Subject: Robot arm for our self-service bars

Hello,

We run unattended cocktail bars in airports and on ships, and our own technicians repair the machines. We need a collaborative robot arm with a gripper and a floor stand. It takes bottles from racks, pours, shakes and serves, with guests close by. We would buy 1,500 a year and aim for 20,000 dollars per complete set. The control cabinet is a separate order.

The arm must carry 10 kg, gripper included, at a reach of 1,300 mm. Racks stand all round it, so it must turn at least one and a half turns in all before it has to unwind. A half turn from rack to counter should take 2 s at most, and it must return to a taught point within 0.5 mm. The gripper has to hold items from 20 to 140 mm wide and up to 3 kg, and must not drop them in a power cut.

Drinks get spilled on everything, so we ask for IP54, gripper included. Bottles must not catch on loose cables. ISO 10218-1 and ISO/TS 15066 apply. The cabinet supplies 48 V and typically 350 W, and its emergency stop cuts that supply. The arm must then hold its load in any pose, and from standstill the tool may sink no more than 50 mm.

Some arms will go on plates we already own: four M8 bolts on a 170 mm circle and two 8 mm pins 132 mm apart. Our other tools fit ISO 9409-1-50-4-M6 and need 24 V at 0.6 A. Counters differ, so the stand's mounting face should adjust over at least 100 mm, from about 800 mm up, in steps of 50 mm or less. The set should weigh under 75 kg. We also want a USB camera that looks where the arm works.

Downtime costs us more than parts. A technician with hand tools should be able to change any failed drive on site within an hour.

Regards,
Head of Operations

## Design

**Reaching and tilting a bottle**

1. **Load cases.** The worst static case is the arm stretched out level. The payload gives 10 × 9.81 × 1.3 = 128 N m at the shoulder. With the arm's own weight I estimate 247 N m there, 113 N m at the elbow and 18 N m at the wrists.

2. **Six turning axes.** Pouring needs any tilt at any place. A gantry with this reach all round would need a frame 2.6 m across above the guests. A SCARA arm would need extra wrist axes to tilt a bottle. I choose a jointed arm: 612 + 572.3 + 115.7 mm = 1,300 mm.

3. **One joint design in three sizes.** Base and shoulder are 150 mm across, the elbow 116 mm and the three wrists 90 mm. A single size would be simpler to stock, but a large joint weighs about 7 kg and a wrist joint 2 kg. Three large wrists would add 15 × 9.81 × 1.2 = 177 N m at the shoulder, where only 34 N m is spare.

**Torque without backlash**

4. **Strain wave gears.** A planetary gear with 3 arc minutes of play lets the tool move 1.1 mm at full reach, over the 0.5 mm allowed. Each joint therefore has a strain wave gear with a crossed roller bearing, which also carries the next link. The ratio is 101. At 75% efficiency:

| | Large | Elbow | Wrist |
|---|---|---|---|
| Static need, N m | 247 | 113 | 18 |
| Motor × 101 × 0.75, N m | 326 | 129 | 38 |
| Continuous rating, N m | 281 (gear) | 128 | 37 |
| Peak, N m | 330 | 150 | 56 |
| Coupling holds at friction 0.15, N m | 790 | 280 | 165 |

5. **No torque sensors.** Six would sense contact more finely, but they work against the price. Contact is judged from motor current, with a magnetic encoder on each output and an optical one on each motor.

**Wires that bottles can't catch**

6. **Hollow joints.** Slip rings would allow endless turning, but they wear and cost money. Two turns in all are enough here, so power and data leads run through a tube in each motor shaft and twist up to one turn each way. The tube also brings the output's angle back to its encoder.

**Holding the load in a power cut**

7. **Pin and slipping star.** The large joint's brake springs press with 3 × 219 = 657 N. A magnet that released them directly would have to overcome all of that. Instead, a four-armed star is clamped between friction washers on the shaft, and a small spring lifts a pin into its path. The solenoid that lowers the pin pushes with only 0.8 N. The large star slips at 400 N m at the joint: above the 247 N m load, below the gear's repeated peak of 433 N m.

**Changing a joint on site**

8. **Keyhole couplings.** The gear fills the output flange, so screws can't be reached from inside. Hexagon screws stand in the neighbouring part, and their heads pass through keyholes. A 10° or 13° twist locks them, and a radial M3 screw fixes the angle. A spanner works in an open gap of 6.5 mm (large) or 4.5 mm. Only the upper arm's inner end has cap screws, reached beside the tube.

9. **Closing that gap.** A stretched NBR ring goes on afterwards, over a slit PTFE ring where the joint turns. Gaskets seal the lids. Board and brake lie under the lid, so many repairs leave the joint in place.

**Castings, tubes and stand**

10. **Housings.** These are A356 gravity die castings, heat treated to T6 for the gear screws' threads. Milling from solid would waste most of each block. Pressure die casting tends to trap gas in thick rings and blister in heat treatment. The coupling rings are 15.5 to 18 mm deep, so the foundry must feed them with risers.

11. **Arm tubes.** They are extruded 6063-T6, 110 and 86 mm across with 3 mm walls. At 330 N m the upper tube sees 14 MPa at its bored end, so stiffness decides: a 60 × 3 mm tube would bend 6.6 times as much. The ends are bonded and pinned.

12. **Stand.** A 100 mm square post slides over a 90 mm column and is bolted at 800, 840, 880 or 920 mm. A lever holds it while the bolts go in. A motorised column would add cost for a height that is set once.

**A grip that stays shut**

13. **Screw-driven parallel fingers.** An air gripper would need a compressor and a hose. A gear motor turns an 8 × 1 mm screw, whose nut swings two parallelogram linkages, which keep the pads parallel up to 160 mm. At 120 N a pad, a 3 kg bottle needs friction of 29 / 240 = 0.12. The thread's lead angle is 2.5° and its friction angle 5.3° at a friction of 0.08, so it holds without current, and still does at a friction of about 0.04. A pitch of 1.5 mm would open the fingers fully in 3 s instead of 4.5 s, but slip below about 0.06, too near the 0.08 assumed.

**Power and signals**

14. **A board in every joint.** Separate motor cables from the cabinet would crowd the wire tubes. One 48 V pair and one RS-485 pair link the joints' boards and the tool board instead. 350 W is 7.3 A, and the first leads carry 12 A. The tool board supplies 24 V at 0.8 A.

**Making**

- Housings, elbow counterpart: gravity die cast, machined, painted. Seats are bored after casting.
- Lids: moulded PP, with 2° draft.
- Output and tube flanges, tool flange: turned, milled, drilled, anodised. Base: milled from plate.
- Shafts, adapter plates, spacers, hubs, wire tubes and guides, slide rings, brake pins: turned. Shafts and pins are hardened and ground.
- Brake stars, friction washers, top plates, inner links, gripper cover, stand packing: laser cut; the cover's guide groove is then milled. Gripper bracket: cut and bent from S355MC.
- Flat rings and finger pads: moulded. Gaskets and link guards: die cut.
- Gripper body, motor mount, outer links, fingers and nut: milled. Lead screw: turned.
- Arm tubes, heat blocks, stand post and column: sawn lengths, then drilled; the arm tubes' ends are also bored. Stand foot and plate: cut from plate; the stand is welded and coated.
- Boards: etched and reflowed. Brake pin springs: coiled.
- Bought: gears, motors, bearings, seals, encoders, solenoids, connectors, screws, gripper motor, vent plug, and a webcam clipped to the base joint's lid.

**Assembly and service**

1. Build each joint on the bench: rear bearing, stator, shaft, gear and flange from the output side; then brake, board and encoders from the lid side.
2. Choose the brake's shim at a slip test, then fit the board.
3. Bond and pin the arm tubes, with their leads tied in.
4. Anchor the stand to the floor against tipping, set its height and bolt on the base.
5. Couple the joints outward, plug the leads in under the open lids, and lay the rings over the gaps. Base and elbow counterpart have no lid, so their inline plugs are joined and stowed before the opening closes.
6. Close the lids and fit the gripper, whose motor mount and cover are bedded in sealant.

To change a joint, cut the power, prop up the arm beyond it, open the lids, unplug the leads, take off the rings, take out the radial M3 screws, loosen the hexagon screws and twist it free; the upper arm's cap screws come out. The inline plugs in base and counterpart can be reached only once a coupling there is open.

**Check against the brief**

- 10 kg at 1,300 mm: met on static torque with the load's centre at that reach, 247 of 281 N m at the shoulder and 113 of 128 N m at the elbow. The wrists see 18 of 37 N m with the tool hanging, and more with it level: 10 kg alone then take all 37 N m at 0.38 m from a wrist's axis, and the limit with the wrists' own weight has to be worked out. A load held further out must be lighter. On ships, heave adds to these torques, and 0.13 g takes up the elbow's spare 15 N m; the buyer has to state the heave, and the load for it has to be worked out.
- Turning range: met by the arm, two turns at the base; the webcam's outside lead needs slack for them. The elbow is limited to ±165°.
- Half turn in 2 s: to be tested. It takes 1.5 s at 120°/s, plus ramps.
- 0.5 mm: to be tested. One output encoder step is 0.03 mm at full reach.
- Gripping 20 to 140 mm: met by the opening, 0 to 160 mm. A round item of 140 mm, held from the side, touches the inner links unless its middle is at least 244 mm from the tool face. The pads keep their full width up to 252 mm there; fingers 20 mm shorter would grip it with the pads' tips alone. Such items are to be tested. Holding 3 kg: to be tested on wet glass, also while pouring and shaking, as the friction of 0.12 is for a bottle at rest.
- Grip in a power cut: to be tested. Thread friction must stay above about 0.04, half the 0.08 assumed.
- IP54: to be tested on the arm; missed on the gripper, whose front is open, and on the webcam, which has no such rating. Sealant in the joints and a membrane plug in the side vent, which would let spray in if open, close off the gripper's motor and board everywhere but at the lead screw. That needs a seal, but with the fingers shut only 0.8 mm is left between motor mount and nut; how to make room has to be worked out.
- Loose cables: missed at the wrist, where the gripper's lead loops outside, and at the webcam and the base, whose cables hang free. The gripper's lead needs a cover, whose shape round plug and loop has to be worked out. The main cable needs clips down the stand, but its plug ends 170 mm from the stand's axis; a plug with its outlet downward, the clips' places and the slack for 120 mm of height have to be worked out.
- ISO 10218-1 and ISO/TS 15066: missed beside guests at full speed, else to be tested. Gear friction blurs contact sensing by current. At 120°/s and 1.3 m, 10 kg carry 37 J; a chest may take 1.6 J. A screen must keep guests away, and a light curtain in its hatch stop the arm before a hand reaches it. The curtain's distance has to be worked out from the measured stopping time, and the buyer has to agree to the screen.
- Holding in any pose: to be tested. The stars slip at about 400, 187 and 48 N m, against loads of 247, 113 and 18 N m.
- Sinking under 50 mm: missed. The star turns up to 90° before it catches, 0.89° at the joint. With the gripper stretched out level, shoulder, elbow and wrist together give about 45 mm at its tips, plus the fall while the pins rise. Once caught, the shoulder slips up to 247 × 0.89 / (375 − 247) = 1.7° more, 47 mm at the tips, or half that with gear friction; 375 N m is the least its slip test allows. The stars need more arms; how many has to be worked out, as each added arm leaves the pins less time to rise between them.
- 48 V, 350 W: to be tested; the controller must plan moves within it.
- Base and tool faces: met, with four M8 bolts on a 170 mm circle, two 8 mm pins 132 mm apart, and ISO 9409-1-50-4-M6. Tool supply: met, 24 V at 0.8 A where 0.6 A is asked.
- Stand: met, 120 mm in 40 mm steps.
- Under 75 kg: met, at an estimated 61 to 65 kg.
- Camera: met for work in front of the arm, as it turns with the base joint; missed when the arm reaches over backward. An IP54 USB camera fixed above the bar, its lead tied away, must replace it. Its place has to be worked out with the buyer, as the raised gripper reaches about 2.5 m above the floor on the lowest stand; whether it sees past the arm has to be tested.
- One-hour change: to be tested.
- Price: not shown. The set has to be costed at 1,500 a year against 20,000 dollars before release. The shared joint design, the castings, the missing torque sensors and the plain stand serve it.

The model that follows still lacks the lead screw's seal, the gripper lead's cover, the main cable's other plug and clips, the screen with its light curtain, the stars' added arms and the camera above the bar, and each of them holds up its release.

design.py (build123d, millimetres) builds the pieces and their assembly, and ends with product, the parts list, where each made piece names the folder of its shop programs. Part 1 of 4:

FILE: design.py
"""Six-axis collaborative arm, 10 kg at 1300 mm, with a two-finger gripper, on a telescopic stand."""

import math
from dataclasses import dataclass
from functools import cache

from build123d import *


# ---------------------------------------------------------------- the skeleton
POSE = {"base": 6, "shoulder": -122.5, "elbow": 121.5, "wrist 1": 1, "wrist 2": 95, "wrist 3": 180}  # the controller's angles
TRAVEL = 360  # each way from the controller's zero
ELBOW_TRAVEL = 165  # the controller allows 360 here too, but beyond this the forearm's end meets the shoulder
UPPER_ARM = 612
FOREARM = 572.3
RATIO = 101  # flexspline held, rigid ring driven
EFFICIENCY = 0.75

# ---------------------------------------------------------------- fits and screws; all screws but the lids' go in with thread locker
LEAD = 0.5  # lead-in chamfer
PILOT_PLAY = 0.06  # off a spigot's diameter
GLUE_GAP = 0.1  # off the diameter of a bonded seat
BEARING_GRIP = 0.01  # k5, on a journal's diameter
SEAT_GRIP = 0.02  # of a bored or reamed seat
SEAT_PLAY = 0.02  # of a seat in which a ring must slide
PRESS_GRIP = 0.03
PITCH = {2: 0.4, 2.5: 0.45, 3: 0.5, 4: 0.7, 5: 0.8, 6: 1, 8: 1.25}
CLEARANCE = {2: 2.4, 2.5: 2.9, 3: 3.4, 4: 4.5, 5: 5.5, 6: 6.6, 8: 8.5}
CAP_HEAD = {2: (3.8, 1.5), 2.5: (4.5, 2), 3: (5.5, 2.5), 4: (7, 3), 5: (8.5, 4), 6: (10, 5), 8: (13, 6)}  # ISO 4762: head, key
BUTTON_HEAD = {3: (5.7, 1.65, 2), 4: (7.6, 2.2, 2.5)}  # ISO 7380: head, height, key
HEX_HEAD = {4: (7, 2.8), 6: (10, 4)}  # ISO 4017: flats, height
CAPTIVE_WASHER = {4: (8, 0.8), 6: (11, 1.5)}  # ISO 10644, type S, under each hexagon head: diameter, thickness
SPANNER_GAP = {4: 4.5, 6: 6.5}
JAW_ROOM = {4: 6, 6: 9}  # for its jaws, behind the screw's axis
WASHER_M8 = (16, 8.4, 1.6)  # ISO 7089
KEYHOLE_EYE = {4: 8.5, 6: 12}
COUNTERBORE = {2.5: 5, 3: 6, 4: 8, 5: 9.5, 6: 11}
SUNK_HEAD = 2.24  # ISO 10642, in diameters

# ---------------------------------------------------------------- what all joints share
PORT_STEP = 0.6  # a side port is this much slimmer than its barrel
SPIGOT = 7
PILOT_DEPTH = SPIGOT + 0.5
LOCK_M, LOCK_L, LOCK_Z, LOCK_WALL, LOCK_HOLE = 3, 12, 4, 7, 3.1  # the alignment screw that clocks and locks each coupling
LOCK_DEEP = LOCK_L - LOCK_WALL + 1
LOCK_THROUGH = 8  # the spigot of the forearm's root flange is tapped right through
CORED = 3  # a cored bore is this much smaller than the seat that is cut in it
OUTPUT_SEAT = 4  # where the output screws' heads bear
GEAR_SCREWS = 12  # in each of the gear's two rings
BAND_STEP = 4.2  # off the diameter, for slide ring and flat ring
LIP_L, LIP_T, LIP_CONE = 2, 0.65, 3  # the housing's lip under the slide ring
SLIDE_WALL, SLIDE_OVER = 0.7, 0.4  # a slide ring is turned this much over its seats' diameter, which its scarf takes up
SCARF_KERF, SCARF_ANGLE = 0.4, 20
BAND_END_PLAY = 0.3
GUIDE_WALL, GUIDE_L, GUIDE_BRIM, GUIDE_UNDER = 0.5, 3, 1, 0.3
CORD, GROOVE_W, GROOVE_DEEP = 1, 1.5, 0.75  # O-rings of the gear
BEARING_W, BALL_D = 7, 3.5  # series 68
SNAP_T, SNAP_W, SNAP_DEEP, SNAP_GROOVE, SNAP_LAND = 1.5, 2.3, 0.6, 1.6, 3  # ring that keeps the rear bearing on its shoulder
BOSS_T, BOSS_WALL = 2, 2.5  # that shoulder stands out of the deck
THIN_W, THIN_RING, THIN_FLANGE, THIN_FLANGE_T = 4, 0.9, 1.5, 0.8  # series F67, at the wire tube's end
PRELOAD_H = 1.6  # wave washer behind the front bearing
WAVE_PRESS = 0.4  # wave washers are drawn this much higher than they sit; free, they are 0.6 to 0.9 higher
SEAL_W = 6
MAGNET_OVER = 2  # the rotor stands out of the stack at each end
AIR_GAP = 0.6
HUB_SHOULDER = 2
COLLAR_W = 1.5
FRICTION_T, STAR_T, STAR_ARMS, STAR_ARM_W, BRAKE_SPRING_H = 1, 2, 4, 6, 2
KEYWAY_W, KEYWAY_DEEP, TAB_PLAY, TAB_ROOT = 3, 1.2, 0.2, 0.2  # the friction washers' tabs lie in a keyway of the motor shaft
BRAKE_SHIM_T = 0.5  # under the circlip; chosen from 0.1 to 1 in steps of 0.05 at the slip test
PIN_D, PIN_SUNK, PIN_HEAD_H, PIN_STEM_D, PIN_TOP, PIN_STROKE = 8, 7, 3, 2, 9, 3  # brake pin
PIN_BUSH_D, PIN_VENT = 12, 2  # its hardened bush, DIN 179, reaches up to 1 under the star
PIN_SPRING_D, PIN_SPRING_WIRE, PIN_SPRING_COILS, PIN_SPRING_L, PIN_SPRING_FREE = 4, 0.25, 12, 7.5, 14  # 0.22 N with the brake on, 0.41 N released
POST_M, POST_AF, POST_H, POST_STUD, POST_UNDERCUT = 3, 5.5, 12, 6, 0.75
BOARD_T = 1.6
BOARD_FLAT = 8  # room for the wires that come up from the port
PLUG_PITCH = 11  # between the four bus plugs
FET_ROW, FET_PITCH, FET_T = 6.6, 6.8, 1  # the big joints' transistors lie under the board, on both sides of the motor's socket
BLOCK_L, BLOCK_W, BLOCK_LAND, BLOCK_FLOOR, BLOCK_SCREWS = 17, 21, 5, 3, 12  # takes their heat to the deck
GAP_PAD_T, GAP_PAD_SQUEEZE = 1.5, 0.3
BLOCK_H = POST_H - FET_T - GAP_PAD_T + GAP_PAD_SQUEEZE
TIE_L, TIE_W, TIE_H, TIE_FLOOR, TIE_DEEP = 7, 12, 5, 1.5, 5.5  # saddle for a cable tie
TIE_BED = 0.4  # of epoxy, under a saddle in a tube
STANDOFF_D, STANDOFF_L = 4.2, 8
SOLENOID_H, SOLENOID_HOLES, SOLENOID_PIN_X, SOLENOID_PINS = 20, 9.6, 6.5, 5
PLUNGER_D, PLUNGER_NECK, PUSH_ROD_D, POLE_Z, POLE_CONE = 4, 3.4, 1.5, 8, 3
TOP_PLATE_T, TOP_PLATE_ARM = 2, 8
READER_L, READER_W, READER_HOLES, READER_SCREW_X = 14, 14, 8, 9.5
MOTOR_READER_T, OUTPUT_READER_T, HUB_WALL, READER_GAP = 5.6, 4.5, 2.5, 0.5  # the gap is set with a feeler gauge
RING_HUB_H = 4  # the magnetic ring's hub, with a set screw
LID_WALL, LID_DOME, LID_DRAFT, BEAD_H, BEAD_PROUD = 2.2, 1.5, 2, 3, 1.2
WELL_D, WELL_FLOOR = 7.6, 2  # a lid screw's recess
PANEL_ANGLE, PANEL_W, PANEL_Z, PANEL_PROUD = 150, 16, 100, 0.5  # raised panel on a wrist lid's tall side
GASKET_T, GASKET_GAP = 2, 1.35  # closed-cell foam, squeezed by a third


@dataclass(eq=False)
class Size:
    """One size of joint. z runs from the output face to the lid, and the side port looks along +x."""

    name: str
    # the outside
    d: float
    port_z: float
    port_x: float
    blend: float
    edge_t: float
    band_w: float
    band_bore: float
    band_t: float
    rim_z: float
    rim_slope: float
    top_z: float
    crown_slope: float
    lid_round: float
    posts: int
    post_r: float
    # casting
    wall: float
    room_x: float
    bulkhead_t: float
    # coupling
    flange_t: float
    pilot_d: float
    ring_pcd: float
    ring_n: int
    ring_m: int
    ring_screw_l: int
    twist: float
    lock_angle: float
    # gear
    gear: int
    gear_d: float
    gear_pcd: float
    gear_m: int
    gear_screw_l: int
    spline_d: float
    spline_pcd: float
    spline_z: float
    spline_t: float
    output_screw_l: int
    race_t: float
    brim_t: float
    adapter_t: float
    inner_o_ring: float
    outer_o_ring: float
    # motor
    stator_d: float
    stack: float
    coil_h: float
    stack_rim: float
    gap_d: float
    rotor_bore: float
    slots: int
    lead_r: float
    lead_hole: float
    # shaft
    journal_d: float
    bearing_d: float
    cam_d: float
    shaft_d: float
    tail_d: float
    shaft_bore: float
    tube_d: float
    tube_bore: float
    thin_d: float
    clip_groove: float
    clip_t: float
    # under the lid
    shim_d: float
    springs: int
    spring_t: float
    waves: int
    pin_r: float
    pin_angle: float
    lead_angle: float
    reader_angle: float
    top_post: float
    bus_x: float
    motor_plug: tuple
    encoder_plugs: tuple

    def __post_init__(self):
        self.r = self.d / 2
        self.gap = SPANNER_GAP[self.ring_m]
        self.neck_d = self.ring_pcd - 2 * JAW_ROOM[self.ring_m]
        self.lip_z = self.flange_t + self.gap
        self.mouth_z = self.lip_z + LIP_L
        self.step_d = self.d - BAND_STEP
        self.band_d = self.step_d + 2 * SLIDE_WALL
        self.slide_w = self.mouth_z - self.edge_t - BAND_END_PLAY
        self.scarf_x = (self.step_d + SLIDE_OVER) / 2 * math.cos(math.radians(SCARF_ANGLE))
        self.ring_deep = self.ring_screw_l - self.flange_t + 1.5
        self.land = self.ring_deep + 6
        self.pitch_d = self.gear * 2.54
        self.race_d = (self.gear_pcd + self.spline_pcd) / 2
        self.race_z = self.spline_z + self.spline_t
        self.brim_z = self.race_z + self.race_t
        self.adapter_z = self.brim_z + self.brim_t
        self.seat_z = self.adapter_z + self.adapter_t
        self.gear_deep = self.race_z + self.gear_screw_l - self.seat_z + 1
        self.seal_d = self.shaft_d + 10
        self.seal_z = self.seat_z - SEAL_W - 1
        self.front_z = self.spline_z - BEARING_W - 1
        self.floor_z = self.front_z - PRELOAD_H
        self.stack_z = self.seat_z + 1.5 + self.coil_h
        self.shoulder_z = self.stack_z + self.stack
        self.coil_room_d = self.stator_d - 2 * self.stack_rim + 1
        self.collar_z = self.shoulder_z + MAGNET_OVER + HUB_SHOULDER
        self.bulkhead_z = self.shoulder_z + self.coil_h + 2.5
        self.deck_z = self.bulkhead_z + self.bulkhead_t
        self.rear_z = self.bulkhead_z + SNAP_LAND
        self.boss_z = self.rear_z + BEARING_W + BOSS_T
        self.boss_d = self.bearing_d + 2 * BOSS_WALL
        self.chamber_d = self.d - 2 * self.wall
        self.tail_z = self.deck_z + PIN_HEAD_H
        self.keyway_r = self.tail_d / 2 - KEYWAY_DEEP
        self.clip_z = self.tail_z + 2 * FRICTION_T + STAR_T + BRAKE_SPRING_H + BRAKE_SHIM_T
        self.board_z = self.deck_z + POST_H
        self.board_r = self.chamber_d / 2 - 0.8
        self.parts_z = self.board_z + BOARD_T
        self.plate_z = self.parts_z + POST_H
        self.shaft_end = self.plate_z - MOTOR_READER_T - 1
        self.track_z = self.plate_z + TOP_PLATE_T + OUTPUT_READER_T
        self.tube_end = self.track_z + RING_HUB_H
        self.ring_hub_r = self.tube_d / 2 + HUB_WALL
        self.ring_set_z = self.track_z + RING_HUB_H / 2
        self.reader_r = self.tail_d / 2 + HUB_WALL
        self.hub_screw_z = (self.parts_z + self.shaft_end) / 2
        self.well_z = self.plate_z + TOP_PLATE_T + self.top_post + WELL_FLOOR
        self.flange_tie_x = self.bearing_d / 2 + 3
        self.top_tie_x = self.bus_x / 2 + 1


LARGE = Size(
    "Large", d=150, port_z=89.3, port_x=86.7, blend=10, edge_t=3.5, band_w=9.5, band_bore=145, band_t=3, rim_z=148, rim_slope=15,
    top_z=177, crown_slope=4, lid_round=9, posts=6, post_r=65.5,
    wall=4.5, room_x=20, bulkhead_t=11,
    flange_t=5.5, pilot_d=118, ring_pcd=132, ring_n=12, ring_m=6, ring_screw_l=16, twist=10, lock_angle=240,
    gear=32, gear_d=142, gear_pcd=132, gear_m=5, gear_screw_l=40, spline_d=110, spline_pcd=100, spline_z=12, spline_t=14, output_screw_l=30,
    race_t=24.5, brim_t=3.5, adapter_t=4, inner_o_ring=87, outer_o_ring=120,
    stator_d=115, stack=25, coil_h=6.5, stack_rim=2.8, gap_d=87, rotor_bore=72, slots=24, lead_r=50, lead_hole=12,
    journal_d=40, bearing_d=52, cam_d=43, shaft_d=45, tail_d=35, shaft_bore=28, tube_d=20, tube_bore=17, thin_d=27, clip_groove=33, clip_t=1.5,
    shim_d=45, springs=3, spring_t=0.5, waves=4, pin_r=42, pin_angle=180, lead_angle=254, reader_angle=120, top_post=28, bus_x=50, motor_plug=(50, 227), encoder_plugs=(46, 18))
ELBOW = Size(
    "Elbow", d=116, port_z=67, port_x=66, blend=7, edge_t=2.5, band_w=7, band_bore=111.3, band_t=2.6, rim_z=114, rim_slope=17,
    top_z=137, crown_slope=6, lid_round=7, posts=4, post_r=49.5,
    wall=3.7, room_x=16, bulkhead_t=9,
    flange_t=4, pilot_d=88, ring_pcd=99, ring_n=10, ring_m=4, ring_screw_l=12, twist=10, lock_angle=180,
    gear=25, gear_d=110, gear_pcd=102, gear_m=4, gear_screw_l=35, spline_d=85, spline_pcd=77, spline_z=9, spline_t=10, output_screw_l=20,
    race_t=20.5, brim_t=3.5, adapter_t=3.5, inner_o_ring=67, outer_o_ring=90,
    stator_d=85, stack=16, coil_h=5.5, stack_rim=2.2, gap_d=63, rotor_bore=51, slots=18, lead_r=37, lead_hole=10,
    journal_d=25, bearing_d=37, cam_d=28, shaft_d=30, tail_d=22, shaft_bore=18, tube_d=15, tube_bore=12, thin_d=21, clip_groove=21, clip_t=1.2,
    shim_d=32, springs=3, spring_t=0.45, waves=3, pin_r=30, pin_angle=180, lead_angle=290, reader_angle=90, top_post=14, bus_x=36, motor_plug=(38, 252), encoder_plugs=(36, 27))
WRIST = Size(
    "Wrist", d=90, port_z=61.7, port_x=54, blend=7, edge_t=2.5, band_w=6.5, band_bore=85.5, band_t=2.3, rim_z=93.5, rim_slope=22,
    top_z=120, crown_slope=4, lid_round=6, posts=3, post_r=36.5,
    wall=3.7, room_x=21, bulkhead_t=9,
    flange_t=4, pilot_d=64, ring_pcd=74, ring_n=8, ring_m=4, ring_screw_l=12, twist=13, lock_angle=0,
    gear=17, gear_d=80, gear_pcd=74, gear_m=3, gear_screw_l=30, spline_d=60, spline_pcd=54, spline_z=8, spline_t=6.5, output_screw_l=16,
    race_t=17, brim_t=2.5, adapter_t=3, inner_o_ring=46, outer_o_ring=65,
    stator_d=60, stack=10, coil_h=4.5, stack_rim=1.8, gap_d=43, rotor_bore=33, slots=18, lead_r=26.5, lead_hole=8,
    journal_d=20, bearing_d=32, cam_d=23, shaft_d=25, tail_d=18, shaft_bore=14, tube_d=12, tube_bore=10, thin_d=18, clip_groove=17, clip_t=1.2,
    shim_d=25, springs=2, spring_t=0.35, waves=3, pin_r=25, pin_angle=215, lead_angle=282, reader_angle=120, top_post=12, bus_x=25, motor_plug=(31, 251), encoder_plugs=(32, 36))

# ---------------------------------------------------------------- base, tubes, counterpart, tool flange
BASE_D, BASE_H = 147, 38
BASE_PCD, EAR_R, EAR_T, EAR_BLEND = 170, 10, 10, 12  # four M8 bolts; the ears reach 190 mm
BASE_PIN_D, BASE_PIN_R, BASE_PIN_DEEP = 8, 66, 10
SOCKET_FLAT, SOCKET_Z, SOCKET_HOLE, SOCKET_SCREWS = 70.5, 18, 20, 30  # cut-out of a size 3A heavy-duty connector
SOCKET_FLAT_H = 33  # the rim above the flat shuts the output flange's keyholes
PLUG_L = 100
EARTH_R, EARTH_ANGLE, EARTH_Z, EARTH_NOTCH, EARTH_DEEP, LUG_T = 62, 150, 20, 13, 9, 0.8
UPPER_TUBE_D, FORE_TUBE_D = 110, 86
TUBE_WALL, TUBE_LAP, TUBE_SEAT_WALL = 3, 25, 2.7  # each end is faced and bored for its spigot
TUBE_PIN_D, TUBE_PIN_L, TUBE_PIN_Z = 3, 6, 7  # a cross pin clocks each end while the epoxy sets
TUBE_TIE_Z = 35
ROOT_T, ROOT_CONE, ROOT_HUB = 11, 13, 16  # flange at a tube's inner end
ROOT_BAND_D = 146.6  # seat of the upper arm's first flat ring, which covers no gap and is stretched by 1.1 % only
TIP_T = 11  # ring at a tube's outer end
TIP_WALL = 5
WIDE_BAND_W = 10  # the flat rings of the two tube ends at the elbow, which lie against the castings
COUNTER_Z = 60.8
COUNTER_WALL = 4
COUNTER_TOP, COUNTER_ROUND, COUNTER_TURN = 134, 7, 180  # the turn puts the forearm's alignment screw at the back
UPPER_SPAN = UPPER_ARM - LARGE.port_x - ELBOW.port_x
FORE_SPAN = FOREARM - ELBOW.port_x - WRIST.port_x
UPPER_TUBE_L, FORE_TUBE_L = (span - ROOT_HUB - TIP_T for span in (UPPER_SPAN, FORE_SPAN))
TOOL_H, TOOL_DRUM, TOOL_BEVEL = 30.5, 24, 3.5
TOOL_BOSS_D, TOOL_RECESS_D, TOOL_RECESS, TOOL_PCD, TOOL_M, TOOL_THREAD, TOOL_PIN_D, TOOL_PIN_DEEP = 63, 31.5, 6, 50, 6, 8.5, 6, 8  # ISO 9409-1-50-4-M6
TOOL_POCKET, TOOL_BOARD_D, TOOL_BOARD_ANGLES, TOOL_LOCK_ANGLE = 19.5, 61, (90, 180, 270), 270
TOOL_LEAD_ANGLE, TOOL_TIE_R, TOOL_TIE_HOLE, TOOL_TIE_PITCH = 135, 8, 3, 6  # the bus is tied to the tool board
TOOL_FLAT, TOOL_FLAT_W, TOOL_SOCKET_Z, TOOL_PLUG_L = 42.5, 14, 13, 27  # M8 socket, IEC 61076-2-104
SPACER_H = 3  # under the small boards

# ---------------------------------------------------------------- gripper: x from the tool face to the tips, y across the fingers
BRACKET_T, BRACKET_BEND, CHEEK_W, CHEEK_L, CHEEK_SCREW_X, CHEEK_SCREWS = 3, 3, 34, 38, 31, 24
BODY_REAR, BODY_HALF, BODY_T, SKIN_T, SIDE_WALL = 20, 28.5, 42, 5, 4
FLARE_X, WINDOW_X, HEAD_X, HEAD_HALF, NOSE_X, NOSE_HALF = 100, 124, 143, 41, 167, 18
INSIDE_Z = BODY_T / 2 - SKIN_T
CAVITY_X, CAVITY_R = 35, 6.5
STUB_X, STUB_BORE = 1 - TOOL_RECESS, 27  # the body's spigot, in the recess of ISO 9409-1-50-4-M6
GLAND_X, LAMP_X, BLANK_Z, VENT_AT, VENT_D, LAMP_D = 74, 87, 12, (54, -10), 4, 3
BLANK_SEAT_D, BLANK_SUNK = 12, 0.5  # spot face round the blanking screw
EDGE_BEVEL = 1  # round the cover and the body's back
COVER_SCREWS = [(29, -8), (29, 8), (117, -32), (117, 32)]
MOUNT_X, MOUNT_L, MOUNT_SCREWS, MOTOR_SCREWS = 97, 21, 36, 22
MOTOR_PILOT, MOTOR_SHAFT_L = 1.5, 11
THRUST_D, THRUST_W, SPINDLE_HUB_D, SPINDLE_HUB_L, END_PLAY = 16, 5, 13, 5, 0.05  # a thrust bearing on each side of the lead screw's collar
SPINDLE_HUB_X = MOUNT_X + MOTOR_PILOT + THRUST_W
THRUST_X = SPINDLE_HUB_X + SPINDLE_HUB_L
THRUST_SEAT = THRUST_X + THRUST_W + END_PLAY - MOUNT_X
SET_SCREW_X = SPINDLE_HUB_X + SPINDLE_HUB_L / 2
SPINDLE_D, SPINDLE_PITCH, SPINDLE_X, SPINDLE_END, RELIEF_W = 8, 1, MOUNT_X + 2, 157, 3  # 60 degree thread, self-locking
THREAD_X = MOUNT_X + MOUNT_L + RELIEF_W
RELEASE_KEY, RELEASE_DEEP = 3, 4  # hexagon socket in the lead screw's end
SPINDLE_BUSH_D, SPINDLE_BUSH_L = 10, 4
NUT_L, NUT_W, NUT_T, NUT_PIN_Y, NUT_PIN_D = 14, 25, 16, 9, 4
WAY_W, WAY_DEEP, WAY_OVER = 5, 2, 0.1  # grooves in body and cover that guide the nut's fins
GRIP_BOARD, GRIP_BOARD_X, GRIP_BOARD_HOLES = (54, 46), 65, [(-22, 0), (22, -18), (22, 18)]
OUTER_PIVOT, INNER_PIVOT, LINK = Vector(137, 24.1), Vector(159.7, 12.7), 80
KNUCKLE = INNER_PIVOT - OUTER_PIVOT
PIVOT_D, BUSH_D, BUSH_L = 5, 7, 8
ARM_W, ARM_T, FORK_X = 14, 27, 68
LEVER_L, LEVER_W, LEVER_SLOT_R, CHANNEL_Y = 20.5, 11, 14.5, -5.5
GUARD_X, GUARD_L, GUARD_W, GUARD_T, GUARD_SUNK = 6, 54, 20, 1.5, 1
STRAP_W, STRAP_T = 11, 2
SLEEVE_D, SCALLOP_R = 8, 8
SIDE_PLAY = 0.2
FIN_Z = INSIDE_Z + WAY_DEEP - SIDE_PLAY
STRAP_Z = INSIDE_Z - SIDE_PLAY - STRAP_T
FINGER_T, FINGER_TIP, BLADE_Y, BLADE_T = 20, 78.5, -12.9, 6
PAD_X, PAD_W, PAD_T, PAD_PEGS, PEG_D = 31.5, 25, 6, (36, 70), 3
PAD_SQUEEZE = 1.2  # each finger closes this far past the middle, which takes up the play and loads the pad
STROKE = 160
LINK_ANGLE = 24
PAD_INSET = KNUCKLE.Y - BLADE_Y + PAD_T
SHUT_ANGLE = math.degrees(math.asin((PAD_INSET - PAD_SQUEEZE - INNER_PIVOT.Y) / LINK))
OPEN_ANGLE = math.degrees(math.asin((STROKE / 2 + PAD_INSET - INNER_PIVOT.Y) / LINK))
MID_ANGLE = round((SHUT_ANGLE + OPEN_ANGLE) / 2)

# ---------------------------------------------------------------- stand, webcam, main cable
STAND_H = 800
TOP_W, TOP_T = 180, 15
POST_W, STAND_POST_WALL, POST_CORNER = 100, 4, 6
STAND_POST_L, COLUMN_W, COLUMN_WALL, COLUMN_CORNER, COLUMN_L = 500, 90, 8, 16, 680
COLUMN_X = (COLUMN_W - POST_W) / 2 + STAND_POST_WALL  # it is drawn against one wall of the post
FOOT_W, FOOT_T, ANCHORS, ANCHOR_HOLE, VENT_HOLE = 300, 12, 250, 14, 20
HEIGHT_BOLT_Y, HEIGHT_STEP, HEIGHT_STEPS, POST_HOLE = 18, 40, 8, 9  # four heights
STOP_Z = STAND_H - TOP_T - STAND_POST_L - CAP_HEAD[8][0] / 2  # the post stands on the heads of two stop screws
HEIGHT_HOLES = [STOP_Z + k * HEIGHT_STEP for k in range(HEIGHT_STEPS)]
HEIGHT_BOLTS = HEIGHT_HOLES[1], HEIGHT_HOLES[4]
PACKING_T, PACKING_W, PACKING_OVER = POST_W - 2 * STAND_POST_WALL - COLUMN_W, 56, 20  # fills the gap at the opposite wall
LEVER_Z = STAND_H - 255
WEBCAM_AT = (-42, 0)
CABLE_X, CABLE_D, FERRITE_Z, FERRITE = -208, 10, STAND_H - 82, (32, 30, 34)


# ================================================================ features
ON_FLOOR = (Align.CENTER, Align.CENTER, Align.MIN)
HANGING = (Align.CENTER, Align.CENTER, Align.MAX)
OUTWARD = (Align.MIN, Align.CENTER)
FLIP = Rot(180, 0, 0)


def polar(radius, angle, z=0):
    return Vector(radius * math.cos(math.radians(angle)), radius * math.sin(math.radians(angle)), z)


def circle_angles(count):
    """Even steps that straddle the x axis."""
    return [(k + 0.5) * 360 / count for k in range(count)]


def bolt_circle(pcd, count, z=0):
    return [polar(pcd / 2, angle, z) for angle in circle_angles(count)]


def steps(z, *lengths):
    """Points (radius, z) of a stepped outline that starts at z; each length is (diameter, z at its end)."""
    points = []
    for d, end in lengths:
        points += [(d / 2, z), (d / 2, end)]
        z = end
    return points


def half_section(outside, inside, lead=LEAD):
    """Half section of a turned piece, with a lead-in on every square outer corner."""
    corners, points = [Vector(p) for p in outside + inside[::-1]], []
    for before, corner, after in zip(corners[-1:] + corners, corners, corners[1:] + corners[:1]):
        come, go = corner - before, after - corner
        size = min(lead, round(0.3 * come.length, 1), round(0.3 * go.length, 1))
        if size and corner.X and abs(come.dot(go)) < 1e-6 and come.cross(go).Z > 0:
            points += [corner - come.normalized() * size, corner + go.normalized() * size]
        else:
            points.append(corner)
    return [(p.X, p.Y) for p in points]


def outline(corners):
    """A face through corners (x, y), or (x, y, radius) where they are rounded."""
    with BuildSketch() as sketch:
        with BuildLine():
            Polyline([c[:2] for c in corners], close=True)
        make_face()
        for x, y, radius in (c for c in corners if len(c) == 3):
            fillet(sketch.vertices().sort_by_distance((x, y, 0))[0], radius)
    return sketch.sketch


def turned(corners):
    with BuildPart() as piece:
        with BuildSketch(Plane((0, 0, 0), (-1, 0, 0), (0, 1, 0))):
            add(outline(corners))
        revolve(axis=Axis.Z)
    return piece.part


def ring(outer, inner, height, z=0):
    with BuildPart() as piece:
        with BuildSketch(Plane.XY.offset(z)):
            Circle(outer / 2)
            Circle(inner / 2, mode=Mode.SUBTRACT)
        extrude(amount=height)
    return piece.part


def drill(places, d, depth):
    """Holes in the piece being built: down from each place, or up if depth is negative."""
    with Locations(*places):
        Cylinder(d / 2, abs(depth), align=HANGING if depth > 0 else ON_FLOOR, mode=Mode.SUBTRACT)


def port(x, z):
    """A side port's face: z outward, x toward the lid."""
    return Plane((x, 0, z), (0, 0, 1), (1, 0, 0)).location


def rim_plane(j, lift=0):
    return Plane(Pos(0, 0, j.rim_z + lift) * Rot(0, -j.rim_slope, 0))


def crown_place(j, lift=0):
    return Pos(0, 0, j.top_z + lift) * Rot(0, -j.crown_slope, 0)


def lock_place(j, out=0):
    """Where the alignment screw enters the spigot, behind a coupling's face."""
    return Rot(0, 0, j.lock_angle) * port(j.pilot_d / 2 + out, -LOCK_Z)


def lock_hole(j, face):
    seat = [face * lock_place(j, LOCK_WALL)]
    drill(seat, LOCK_HOLE, LOCK_WALL + 1)
    drill(seat, COUNTERBORE[LOCK_M], -LOCK_L)


def coupling_seat(j, face):
    """Pilot bore, ring of threads and alignment hole, for an output flange or a tube's end."""
    r = j.pilot_d / 2
    add(face * turned([(0, -PILOT_DEPTH), (r, -PILOT_DEPTH), (r, -LEAD), (r + LEAD, 0), (0, 0)]), mode=Mode.SUBTRACT)
    drill([face * Pos(at) for at in bolt_circle(j.ring_pcd, j.ring_n)], j.ring_m, j.ring_deep)
    lock_hole(j, face)


def keyholes(j):
    """The neighbour's screw heads and washers pass through the eyes; after the twist each washer bridges the end of its track"""
    with BuildSketch(mode=Mode.PRIVATE) as holes:
        for angle in circle_angles(j.ring_n):
            with BuildLine(mode=Mode.PRIVATE):
                track = CenterArc((0, 0), j.ring_pcd / 2, angle, j.twist)
            SlotArc(track, CLEARANCE[j.ring_m])
            with Locations(track @ 1):
                Circle(KEYHOLE_EYE[j.ring_m] / 2)
    extrude(holes.sketch, amount=j.flange_t, dir=(0, 0, 1), mode=Mode.SUBTRACT)


def tee(j, barrel, port_z, reach):
    """A barrel with its side port blended in."""
    with BuildPart() as skin:
        add(turned(barrel))
        with BuildSketch(Plane((reach, 0, port_z), (0, 0, -1), (1, 0, 0))):
            Circle(j.r - PORT_STEP / 2)
        extrude(amount=-reach)
        fillet(skin.edges().filter_by(GeomType.BSPLINE), j.blend)
    return skin.part


# ================================================================ made pieces of a joint, about its output face
def housing_skin(j, beyond=0):
    """The housing's outside, before its ends are cut."""
    return tee(j, [(0, -40), *steps(-40, (j.d, j.top_z + 40)), (0, j.top_z + 40)], j.port_z, j.port_x + beyond)


def housing_bores(j):
    """From the mouth: gear seat, stator seat, room for the coils, bearing seat and its shoulder."""
    return [(j.gear_d, j.seat_z), (j.stator_d + GLUE_GAP, j.shoulder_z), (j.coil_room_d, j.bulkhead_z), (j.bearing_d - SEAT_GRIP, j.rear_z + BEARING_W), (j.bearing_d - 3, j.boss_z)]


def housing_room(j, stock=0):
    """The hollow of a housing; with stock, as it is cored."""
    deck = j.deck_z + stock
    boss = [(j.boss_d / 2 + stock, j.boss_z + stock), (j.boss_d / 2 + 2 * stock, deck)]
    with BuildPart() as sleeve:  # the wall round gear and stator, where it crosses the port
        add(turned([(0, 0), (j.gear_d / 2 + 2.5, 0), (j.gear_d / 2 + 2.5, j.seat_z + j.gear_deep + 4), (j.stator_d / 2 + 4.5, j.seat_z + j.gear_deep + 9),
                    (j.stator_d / 2 + 4.5, deck), *boss[::-1], (0, j.boss_z + stock)]))
        with Locations(*bolt_circle(2 * j.post_r, j.posts, deck)):
            Cylinder(POST_AF - 1, deck - j.seat_z, align=HANGING)
    neck, wide = (j.pilot_d - CORED) / 2, j.r - j.wall - 0.8
    with BuildPart() as room:
        add(port(j.port_x, j.port_z) * turned([(0, j.room_x - j.port_x), (wide, j.room_x - j.port_x, 3), (wide, -j.land, 3), (neck, -j.land), (neck, 10), (0, 10)]))
        add(sleeve.part, mode=Mode.SUBTRACT)
        bores = [(d - 2 * stock, z - stock if z < j.boss_z else z + stock) for d, z in housing_bores(j)]
        corners = steps(0, *bores) + boss + steps(deck, (j.chamber_d, j.top_z + 10))
        add(turned([(0, 0), *[(*c, stock + 0.5) if stock and k in (1, 5, 12) else c for k, c in enumerate(corners)], (0, j.top_z + 10)]))
    return room.part


def housing_lip(j):
    """Outside and inside of the lip; its cone leads the gear in."""
    return steps(j.lip_z, (j.step_d, j.lip_z + LIP_CONE)), [(j.step_d / 2 - LIP_T, j.lip_z), (j.gear_d / 2, j.lip_z + LIP_CONE)]


def housing(j):
    with BuildPart() as piece:
        add(housing_skin(j))
        split(bisect_by=Plane.XY.offset(j.mouth_z), keep=Keep.TOP)
        split(bisect_by=rim_plane(j), keep=Keep.BOTTOM)
        for side, mode in zip(housing_lip(j), (Mode.ADD, Mode.SUBTRACT)):
            add(turned([(0, j.lip_z), *side, (0, j.lip_z + LIP_CONE)]), mode=mode)
        add(housing_room(j), mode=Mode.SUBTRACT)
        for r, z in steps(j.mouth_z, *housing_bores(j))[2::2]:
            with Locations((0, 0, z)):
                Cone(r + LEAD, r - LEAD, 2 * LEAD, align=ON_FLOOR, mode=Mode.SUBTRACT)
        coupling_seat(j, port(j.port_x, j.port_z))
        drill(bolt_circle(j.gear_pcd, GEAR_SCREWS, j.seat_z), j.gear_m, -j.gear_deep)
        drill(bolt_circle(2 * j.post_r, j.posts, j.deck_z), POST_M, POST_STUD + 1)
        add(ring(j.bearing_d + 2 * SNAP_DEEP, j.journal_d, SNAP_GROOVE, j.rear_z - SNAP_GROOVE), mode=Mode.SUBTRACT)
        drill([polar(j.pin_r, j.pin_angle, j.deck_z)], PIN_BUSH_D - SEAT_GRIP, PIN_SUNK)
        drill([polar(j.pin_r, j.pin_angle, j.deck_z)], PIN_VENT, j.bulkhead_t)
        if j is not WRIST:
            drill(block_screws(j), 3, POST_STUD)
        with Locations(polar(j.lead_r, j.lead_angle, j.bulkhead_z - 2)):  # way for the motor's leads
            add(turned([(0, -0.3 * j.lead_hole), *steps(0, (j.lead_hole, j.bulkhead_t + 2)), (0, j.bulkhead_t + 2)]), mode=Mode.SUBTRACT)
    return piece.part


def lid_body(j, inset=0):
    """A lid's drum and crown, or the hollow that lies inset inside them."""
    low = j.rim_z - j.r * math.tan(math.radians(j.rim_slope)) - 4
    side, high, taper = j.r - inset, j.top_z + 10, math.tan(math.radians(LID_DRAFT))
    eaves, dome_r = crown_place(j, -LID_DOME - inset), j.r - (j.top_z - low) * taper - j.lid_round - 1
    with BuildPart() as body:
        add(turned([(0, low), (side, low), (side - (high - low) * taper, high), (0, high)]))
        split(bisect_by=Plane(eaves), keep=Keep.BOTTOM)
        fillet(body.faces().sort_by(Axis.Z)[-1].edges(), j.lid_round - inset)
        with BuildSketch(Plane(eaves * Plane.XZ.location)):
            with BuildLine():
                Polyline((0, LID_DOME), (0, 0), (dome_r, 0))
                TangentArc((0, LID_DOME), (dome_r, 0), tangent=(1, 0))
            make_face()
        revolve(axis=Axis(eaves))
    return body.part


def lid_wells(j, width, z):
    with BuildPart() as wells:
        with BuildSketch(Plane.XY.offset(z)):
            with PolarLocations(j.post_r + 6, j.posts, 180 / j.posts):
                SlotCenterToCenter(12, width)
        extrude(amount=20, taper=-LID_DRAFT)
    return wells.part


def lid_panel(j):
    with BuildPart() as panel:
        with BuildSketch(Plane.XY.offset(PANEL_Z)):
            with PolarLocations(j.r, 1, PANEL_ANGLE):
                Rectangle(PANEL_W, PANEL_W)
        extrude(amount=-j.r, taper=-LID_DRAFT)
        add(lid_body(j, -PANEL_PROUD), mode=Mode.INTERSECT)
    return panel.part


def lid_outside(j):
    with BuildPart() as bead:
        Cylinder(j.r + BEAD_PROUD / 2, j.top_z + 10, align=ON_FLOOR)
        split(bisect_by=rim_plane(j, GASKET_GAP + BEAD_H), keep=Keep.BOTTOM)
        fillet(bead.faces().sort_by(Axis.Z)[-1].edges(), 0.5)
    with BuildPart() as outside:
        add(lid_body(j))
        add(bead.part)
        if j is WRIST:
            add(lid_panel(j))
        split(bisect_by=rim_plane(j, GASKET_GAP), keep=Keep.TOP)
        add(lid_wells(j, WELL_D, j.well_z), mode=Mode.SUBTRACT)
    return outside.part


def lid_hollow(j):
    with BuildPart() as hollow:
        add(lid_body(j, LID_WALL))
        add(lid_wells(j, WELL_D + 2 * WELL_FLOOR, j.well_z - WELL_FLOOR), mode=Mode.SUBTRACT)
        with Locations(*bolt_circle(2 * j.post_r, j.posts, j.well_z)):
            Cylinder(CLEARANCE[POST_M] / 2, WELL_FLOOR + 1, align=HANGING)
    return hollow.part


def lid(j):
    with BuildPart() as piece:
        add(lid_outside(j))
        add(lid_hollow(j), mode=Mode.SUBTRACT)
    return piece.part


def gasket(j):
    stretch = 1 / math.cos(math.radians(j.rim_slope))
    with BuildPart() as piece:
        with BuildSketch():
            Ellipse(j.r * stretch, j.r)
            Ellipse(j.chamber_d / 2 * stretch, j.chamber_d / 2, mode=Mode.SUBTRACT)
        extrude(amount=GASKET_T)
    return piece.part


def output_flange_section(j):
    top = j.spline_z + 2
    return half_section(
        steps(-SPIGOT, (j.pilot_d - PILOT_PLAY, 0), (j.d, j.edge_t), (j.step_d, j.flange_t), (j.neck_d, top)),
        steps(-SPIGOT, (j.tube_d, j.floor_z), (j.bearing_d + SEAT_PLAY, j.spline_z), (j.spline_d, top)), 0.3)


def output_flange(j):
    with BuildPart() as piece:
        add(turned(output_flange_section(j)))
        screws = bolt_circle(j.spline_pcd, GEAR_SCREWS, OUTPUT_SEAT)
        drill(screws, COUNTERBORE[j.gear_m], OUTPUT_SEAT + SPIGOT)
        drill(screws, CLEARANCE[j.gear_m], OUTPUT_SEAT - j.spline_z)
        keyholes(j)
        drill([lock_place(j)], LOCK_M, LOCK_DEEP)
        drill([(j.flange_tie_x, 0, -SPIGOT)], 3, -TIE_DEEP)
        o_ring_groove(j.inner_o_ring, j.spline_z - GROOVE_DEEP)
    return piece.part


def o_ring_groove(bore, z):
    add(ring(bore + CORD + GROOVE_W, bore + CORD - GROOVE_W, GROOVE_DEEP, z), mode=Mode.SUBTRACT)


def slide_ring_section(j):
    """Its rim keeps the flat ring off the housing's shoulder."""
    return half_section(steps(0, (j.band_d + SLIDE_OVER, j.band_w - BAND_END_PLAY), (j.d, j.slide_w)), steps(0, (j.step_d + SLIDE_OVER, j.slide_w)), 0)


def slide_ring(j):
    """Cut on a long slant, so that it goes on once the coupling is tight. The flat ring draws it down onto flange and lip, and presses one end shut on the other."""
    with BuildPart() as piece:
        add(turned(slide_ring_section(j)))
        with Locations((j.scarf_x, 0)):
            Box(SCARF_KERF, j.r, j.slide_w, align=(Align.CENTER, Align.MIN, Align.MIN), mode=Mode.SUBTRACT)
    return piece.part


def flat_ring(j, width):
    """As moulded, to ISO 3302-1 M1 (0.4 each way): the seat at a gap stretches it by 2.2, 1.9 or 1.7, which is 1.5 to 2 %."""
    return ring(j.band_bore + 2 * j.band_t, j.band_bore, width - BAND_END_PLAY)


def wire_tube_section(j):
    shank = j.tube_d - SEAT_PLAY
    return half_section(steps(-SPIGOT, (shank, j.floor_z), (j.tube_d + 2.5, j.floor_z + 1), (shank, j.tube_end)),
                        steps(-SPIGOT, (j.tube_bore, j.tube_end)), 0.2)


def wire_guide_section(j):
    """A smooth mouth for each end of the wire tube; magnetic ring and bearing pass over its brim."""
    shank = j.tube_bore - GLUE_GAP
    bore = shank / 2 - GUIDE_WALL
    return half_section(steps(-GUIDE_L, (shank, 0), (j.tube_d - GUIDE_UNDER, GUIDE_BRIM)), [(bore, -GUIDE_L), (bore, 0), (bore + 0.3, GUIDE_BRIM - 0.3), (bore + 1, GUIDE_BRIM)], 0.2)


def adapter_section(j):
    return half_section(steps(j.seal_z, (j.seal_d + 4, j.adapter_z), (j.gear_d - PILOT_PLAY, j.seat_z)),
                        steps(j.seal_z, (j.seal_d, j.seal_z + SEAL_W), (j.shaft_d + 3, j.seat_z)))


def gear_ring_holes(j, z, depth):
    drill(bolt_circle(j.gear_pcd, GEAR_SCREWS, z), CLEARANCE[j.gear_m], -depth)


def adapter_plate(j):
    with BuildPart() as piece:
        add(turned(adapter_section(j)))
        gear_ring_holes(j, j.adapter_z, j.adapter_t)
        o_ring_groove(j.outer_o_ring, j.adapter_z)
    return piece.part


def shaft_lengths(j):
    """From the output's side: journal, cam seat, seal land and hub seat, collar, bearing shoulder, journal, brake and encoder seat."""
    journal = j.journal_d + BEARING_GRIP
    return [(journal, j.front_z + BEARING_W), (j.cam_d + PRESS_GRIP, j.race_z), (j.shaft_d, j.collar_z), (j.shaft_d + 2.5, j.collar_z + COLLAR_W),
            (j.cam_d, j.rear_z), (journal, j.tail_z - LEAD), (j.tail_d - PILOT_PLAY, j.shaft_end)]

def motor_shaft(j):
    with BuildPart() as piece:
        add(turned(half_section(steps(j.front_z, *shaft_lengths(j)), steps(j.front_z, (j.shaft_bore, j.shaft_end)), 0.3)))
        add(ring(j.tail_d + 2, j.clip_groove, j.clip_t + 0.1, j.clip_z - 0.1), mode=Mode.SUBTRACT)  # DIN 471
        with BuildSketch(Plane.XZ.offset(j.keyway_r)):
            SlotCenterPoint((0, j.shaft_end), (0, j.tail_z), KEYWAY_W)
        extrude(amount=j.journal_d / 2, mode=Mode.SUBTRACT)
    return piece.part


def rotor_hub_section(j):
    front = j.stack_z - MAGNET_OVER
    return half_section(steps(front, (j.rotor_bore - GLUE_GAP, j.collar_z - HUB_SHOULDER), (j.rotor_bore + 1.8, j.collar_z)),
                        steps(front, (j.shaft_d + GLUE_GAP, j.collar_z)), 0.3)


def bearing_spacer_section(j):
    """The brake's springs press through it on the rear bearing's inner ring."""
    start = j.rear_z + BEARING_W
    return half_section(steps(start, (j.journal_d + 3.6, j.tail_z)), steps(start, (j.journal_d + 0.1, j.tail_z)), 0)


def brake_star(j):
    with BuildPart() as piece:
        with BuildSketch() as star:
            hub = j.tail_d / 2 + 6
            Circle(hub)
            with PolarLocations(0, STAR_ARMS):
                Rectangle(j.pin_r, STAR_ARM_W, align=OUTWARD)
            Circle(j.pin_r - PIN_STEM_D / 2 - 0.7, mode=Mode.INTERSECT)
            fillet([v for v in star.vertices() if abs(math.hypot(v.X, v.Y) - hub) < 0.01], 3)
            Circle(j.tail_d / 2 + 0.15, mode=Mode.SUBTRACT)
        extrude(amount=STAR_T)
    return piece.part


def friction_washer(j):
    """Its tab turns it with the shaft, so that only the star slips, and springs, shim and circlip stay at rest on the shaft."""
    with BuildPart() as piece:
        with BuildSketch() as washer:
            Circle(j.shim_d / 2)
            Circle((j.tail_d + TAB_PLAY) / 2, mode=Mode.SUBTRACT)
            with Locations((0, -j.keyway_r - TAB_PLAY)):
                Rectangle(KEYWAY_W - TAB_PLAY, 2 * KEYWAY_DEEP, align=(Align.CENTER, Align.MAX))
            fillet([v for v in washer.vertices() if v.Y < -j.keyway_r], TAB_ROOT)
        extrude(amount=FRICTION_T)
    return piece.part


def brake_pin_section(stock=0):
    foot = 0.5 - PIN_SUNK
    return half_section(steps(foot, (PIN_D - PILOT_PLAY + stock, PIN_HEAD_H), (PIN_STEM_D, PIN_TOP)),
                        steps(foot, (PIN_SPRING_D + 0.2, PIN_SPRING_L - PIN_SUNK), (0, PIN_TOP)), 0.2)


def top_plate(j):
    """Its bearing centres it on the wire tube before the posts clamp it."""
    hub = j.tail_d / 2 + 9
    with BuildPart() as piece:
        with BuildSketch() as plate:
            Circle(hub)
            with PolarLocations(j.post_r / 2, j.posts, 180 / j.posts):
                SlotCenterToCenter(j.post_r, TOP_PLATE_ARM)
            with PolarLocations(0, 1, j.reader_angle):
                RectangleRounded(j.reader_r + READER_L, READER_W + 1, 2, align=OUTWARD)
            with Locations((j.top_tie_x / 2, 0)):
                SlotCenterToCenter(j.top_tie_x, TOP_PLATE_ARM + 2)
            Circle((j.thin_d + SEAT_PLAY) / 2, mode=Mode.SUBTRACT)
        extrude(amount=TOP_PLATE_T)
        drill([(j.top_tie_x, 0)], STANDOFF_D, -TOP_PLATE_T)
        drill(bolt_circle(2 * j.post_r, j.posts), CLEARANCE[POST_M], -TOP_PLATE_T)
        drill([reader_place(j) * at for at in READER_SCREWS], CLEARANCE[2], -TOP_PLATE_T)
    return piece.part


READER_SCREWS = [Pos(READER_SCREW_X, side * READER_HOLES / 2) for side in (-1, 1)]
SOLENOID_SCREWS = [Pos(0, side * SOLENOID_HOLES / 2) for side in (-1, 1)]
BLOCK_HOLES = [Pos(0, side * BLOCK_SCREWS / 2) for side in (-1, 1)]
SOLENOID_LEGS = [Pos(SOLENOID_PIN_X, side * SOLENOID_PINS / 2) for side in (-1, 1)]


def reader_place(j):
    return Rot(0, 0, j.reader_angle) * Pos(j.reader_r, 0)


def pin_place(j):
    return Rot(0, 0, j.pin_angle) * Pos(j.pin_r, 0)


def bridge_place(j):
    radius, angle = j.motor_plug
    return Rot(0, 0, angle) * Pos(radius, 0, j.deck_z)


def block_screws(j):
    return [bridge_place(j) * at for at in BLOCK_HOLES]


def drive_board(j):
    with BuildPart() as piece:
        with BuildSketch():
            Circle(j.board_r)
            Circle(j.tail_d / 2 + 2, mode=Mode.SUBTRACT)
            with Locations((j.board_r - BOARD_FLAT, 0)):
                Rectangle(j.d, j.d, align=OUTWARD, mode=Mode.SUBTRACT)
            with PolarLocations(j.lead_r + 15, 1, j.lead_angle):  # notch for the motor's leads
                SlotCenterToCenter(30, j.lead_hole - 1, mode=Mode.SUBTRACT)
        extrude(amount=BOARD_T)
        drill(bolt_circle(2 * j.post_r, j.posts), POST_M + 0.2, -BOARD_T)
        drill([pin_place(j)], PIN_STEM_D + 0.5, -BOARD_T)
        drill([pin_place(j) * at for at in SOLENOID_SCREWS], 2.2, -BOARD_T)
        drill([pin_place(j) * at for at in SOLENOID_LEGS], 1, -BOARD_T)
    return piece.part


# ================================================================ bought pieces of a joint
def flexspline(j):
    """Thin cup with its brim; the teeth aren't drawn"""
    r, start, skin = j.pitch_d / 2, j.spline_z + 0.7, j.adapter_z - 0.5
    with BuildPart() as piece:
        add(turned([(r, start), (r, skin - 0.5), (j.race_d / 2 - 1, skin - 0.5), (j.race_d / 2 - 1, j.brim_z), (j.gear_d / 2 - 0.1, j.brim_z),
                    (j.gear_d / 2 - 0.1, j.adapter_z), (j.race_d / 2 - 1, j.adapter_z), (j.race_d / 2 - 1, skin), (r - 0.6, skin), (r - 0.6, start)]))
        gear_ring_holes(j, j.brim_z, j.brim_t)
    return piece.part


def roller_track(j, play):
    """The crossed rollers' vee, between the two rings of the output bearing."""
    r, middle, roller = j.race_d / 2 + play, j.race_z + j.race_t / 2, j.gear_m - 1
    return [(r, j.race_z), (r, middle - roller), (r + roller, middle), (r, middle + roller)]


def outer_race(j):
    r = (j.gear_d - SEAT_PLAY) / 2
    with BuildPart() as piece:
        add(turned([*roller_track(j, 0.03), (j.race_d / 2 + 0.03, j.brim_z), (r - LEAD, j.brim_z), (r, j.brim_z - LEAD), (r, j.race_z)]))
        gear_ring_holes(j, j.race_z, j.race_t)
    return piece.part


def inner_race(j):
    bore = j.pitch_d / 2 + 1.5
    with BuildPart() as piece:
        add(turned([*roller_track(j, -0.03), (j.race_d / 2 - 0.03, j.brim_z - 1), (bore, j.brim_z - 1), (bore, j.race_z)]))
        drill(bolt_circle(j.spline_pcd, GEAR_SCREWS, j.race_z), j.gear_m, -2 * j.gear_m - 1)
    return piece.part


def circular_spline(j):
    with BuildPart() as piece:
        add(ring(j.spline_d - SEAT_PLAY, j.pitch_d + 0.2, j.spline_t, j.spline_z))
        drill(bolt_circle(j.spline_pcd, GEAR_SCREWS, j.race_z), CLEARANCE[j.gear_m], j.spline_t)
    return piece.part


def wave_generator(j):
    """Oval cam in its thin ball bearing, drawn round"""
    outer, width, ball = j.pitch_d - 1.3, j.spline_t - 0.7, j.pitch_d / 12
    with BuildPart() as piece:
        add(ring(outer, j.cam_d, width, j.race_z - width))
        for z in (j.race_z - width, j.race_z - width / 4):
            add(ring(outer - 2, outer - 2 - 2 * ball, width / 4, z), mode=Mode.SUBTRACT)
    return piece.part


def stator(j):
    return ring(j.stator_d, j.gap_d, j.stack, j.stack_z)


def windings(j):
    """The coils' ends on one face of the stack."""
    outer, inner = j.stator_d / 2 - j.stack_rim, j.gap_d / 2 + 1.3
    with BuildPart() as piece:
        add(ring(2 * outer, 2 * inner, j.coil_h))
        with BuildSketch(Plane.XY.offset(j.coil_h)):
            with PolarLocations(inner - 1, j.slots, 180 / j.slots):
                Rectangle(outer - inner + 2, 1, align=OUTWARD)
        extrude(amount=1 - j.coil_h, mode=Mode.SUBTRACT)
    return piece.part


def rotor(j):
    with BuildPart() as piece:
        with BuildSketch(Plane.XY.offset(j.stack_z - MAGNET_OVER)):
            Circle(j.gap_d / 2 - AIR_GAP)
            Circle(j.rotor_bore / 2, mode=Mode.SUBTRACT)
            with PolarLocations(j.gap_d / 2, j.slots * 7 // 12 * 2):  # between the magnets
                Rectangle(5, 0.6, mode=Mode.SUBTRACT)
        extrude(amount=j.stack + 2 * MAGNET_OVER)
    return piece.part


def ball_track(j, d, mode):
    with Locations((0, 0, BEARING_W / 2)):
        Torus((j.journal_d + j.bearing_d) / 4, d / 2, mode=mode)


def bearing_inner(j):
    with BuildPart() as piece:
        add(ring(j.journal_d + 3.8, j.journal_d, BEARING_W))
        ball_track(j, BALL_D + 0.06, Mode.SUBTRACT)
    return piece.part


def bearing_outer(j):
    """With its balls and seals, which stand back from the faces."""
    outer, seals, inner = j.bearing_d / 2, j.bearing_d / 2 - 2.2, j.journal_d / 2 + 1.95
    with BuildPart() as piece:
        add(turned([(outer, 0), (outer, BEARING_W), (seals, BEARING_W), (seals, BEARING_W - 0.3), (inner, BEARING_W - 0.3), (inner, 0.3), (seals, 0.3), (seals, 0)]))
        ball_track(j, BALL_D, Mode.ADD)
    return piece.part


def snap_ring(j):
    outer = j.bearing_d + 2 * SNAP_DEEP
    with BuildPart() as piece:
        add(ring(outer, outer - 2 * SNAP_W, SNAP_T))
        Box(outer, 10 * SNAP_DEEP, SNAP_T, align=(Align.MIN, Align.CENTER, Align.MIN), mode=Mode.SUBTRACT)
    return piece.part


def thin_track(j, play):
    """From the flange's face along the inner ring, round the balls."""
    r, middle = j.tube_d / 2 + THIN_RING + play, THIN_W / 2
    return [(r, 0), (r, middle - 0.6), (r - 0.3, middle), (r, middle + 0.6), (r, THIN_W)]


def tube_bearing_inner(j):
    return turned([*thin_track(j, 0), (j.tube_d / 2, THIN_W), (j.tube_d / 2, 0)])


def tube_bearing_outer(j):
    """With its balls and shields"""
    return turned([*steps(0, (j.thin_d + THIN_FLANGE, THIN_FLANGE_T), (j.thin_d, THIN_W)), *thin_track(j, 0.03)[::-1]])


def lip_seal(j):
    lip, case = j.shaft_d / 2, j.seal_d / 2
    return turned([(case, 0), (case, SEAL_W), (lip + 0.8, SEAL_W), (lip, 1.5), (lip + 0.6, 0.5), (lip + 2, 0.5), (lip + 2, SEAL_W - 1.5), (case - 1.2, SEAL_W - 1.5), (case - 1.2, 0)])


def o_ring(bore):
    with BuildPart() as piece:
        Torus((bore + CORD) / 2, CORD / 2)
    return piece.part


def wave_washer(outer, inner, sheet, high, waves):
    wave = (high + WAVE_PRESS - sheet) / 2
    rims = [Edge.make_spline([polar(d / 2, a - 90, wave - WAVE_PRESS / 2 - wave * math.cos(math.radians(waves * a))) for a in range(0, 360, 60 // waves)], periodic=True) for d in (inner, outer)]
    with BuildPart() as piece:
        extrude(Face.make_surface_from_curves(*rims), amount=sheet, dir=(0, 0, 1))
    return piece.part


def preload_washer(j):
    return wave_washer(j.bearing_d - 0.4, j.bearing_d - 4.4, 0.4, PRELOAD_H, j.waves + 1)


def brake_shim(j):
    return ring(j.shim_d, j.tail_d + 0.1, BRAKE_SHIM_T)


def brake_wave_spring(j):
    """One of a nested stack."""
    return wave_washer(j.shim_d - 1, j.tail_d + 0.3, j.spring_t, BRAKE_SPRING_H - (j.springs - 1) * j.spring_t, j.waves)


def circlip(j):
    r = j.clip_groove / 2
    with BuildPart() as piece:
        with BuildSketch():
            with Locations((0, 0.5)):
                Circle(r + 1.7 * j.clip_t)
            with Locations((-3.6, -r - 1), (3.6, -r - 1)):
                Circle(2.2)
                Circle(0.9, mode=Mode.SUBTRACT)
            Circle(r, mode=Mode.SUBTRACT)
            Rectangle(3.6, j.tail_d, align=(Align.CENTER, Align.MAX), mode=Mode.SUBTRACT)
        extrude(amount=j.clip_t)
    return piece.part


def encoder_disc(j):
    start = j.parts_z + 0.6
    with BuildPart() as piece:
        add(turned(half_section(steps(start, (2 * j.reader_r, j.shaft_end - 0.6), (j.tail_d + 16, j.shaft_end)), steps(start, (j.tail_d, j.shaft_end)), 0)))
        drill([port(j.reader_r, j.hub_screw_z)], 2.5, HUB_WALL + 1)
    return piece.part


def encoder_ring(j):
    """It stops on the inner ring of the wire tube's bearing. With its set screw loose it slides off, and frees top plate, board and brake."""
    start = j.plate_z - THIN_FLANGE_T + THIN_W
    outside = steps(start, (j.tube_d + 1.5, start + 0.3), (j.tail_d, j.track_z), (2 * j.ring_hub_r, j.tube_end))
    with BuildPart() as piece:
        add(turned(half_section(outside, steps(start, (j.tube_d, j.tube_end)), 0)))
        drill([port(j.ring_hub_r, j.ring_set_z)], 2.5, HUB_WALL + 1)
    return piece.part


def reader(thickness, hole, nose=0):
    with BuildPart() as piece:
        with BuildSketch():
            with Locations((-nose, 0)):
                RectangleRounded(READER_L + nose, READER_W, 1.5, align=OUTWARD)
        extrude(amount=thickness)
        drill(READER_SCREWS, hole, -thickness)
    return piece.part


# ================================================================ standard parts
def hex_socket(key, z, depth):
    with BuildSketch(Plane.XY.offset(z), mode=Mode.PRIVATE) as socket:
        RegularPolygon(key / 2, 6, major_radius=False)
    extrude(socket.sketch, amount=-depth, mode=Mode.SUBTRACT)


def shank(m, length):
    return [(0, -length), (0.38 * m, -length), (m / 2, 0.12 * m - length)]


def cap_screw(m, length):
    head, key = CAP_HEAD[m]
    with BuildPart() as piece:
        add(turned([*shank(m, length), (m / 2, 0), (head / 2, 0), (head / 2, 0.9 * m), (head / 2 - 0.1 * m, m), (0, m)]))
        hex_socket(key, m, 0.55 * m)
    return piece.part


def button_screw(m, length):
    head, high, key = BUTTON_HEAD[m]
    with BuildPart() as piece:
        add(turned([*shank(m, length), (m / 2, 0), (head / 2, 0), (head / 2, 0.3 * high, 0.2 * high), (0.65 * key, high), (0, high)]))
        hex_socket(key, high, 0.6 * high)
    return piece.part


def hex_screw(m, length):
    """With its captive washer, whose underside is z = 0."""
    (flats, high), (washer, thick) = HEX_HEAD[m], CAPTIVE_WASHER[m]
    top = thick + high
    with BuildPart() as piece:
        add(turned([*shank(m, length - thick), (m / 2, thick), (0.58 * flats, thick), (0.58 * flats, top - 0.06 * flats), (0.48 * flats, top), (0, top)]))
        with BuildSketch():
            RegularPolygon(flats / 2, 6, major_radius=False)
        extrude(amount=length, both=True, mode=Mode.INTERSECT)
        Cylinder(washer / 2, thick, align=ON_FLOOR)
    return piece.part


def sunk_screw(m, length):
    head = SUNK_HEAD * m
    with BuildPart() as piece:
        add(turned([*shank(m, length), (m / 2, (m - head) / 2), (head / 2, 0), (0, 0)]))
        hex_socket(BUTTON_HEAD[m][2], 0, 0.45 * m)
    return piece.part


def set_screw(m, length):
    with BuildPart() as piece:
        add(turned([*shank(m, length), (m / 2, 0), (0, 0)]))
        hex_socket(m / 2, 0, m / 2)
    return piece.part


def dowel(d, length):
    return turned(half_section(steps(0, (d, length)), steps(0, (0, length)), 0.3))
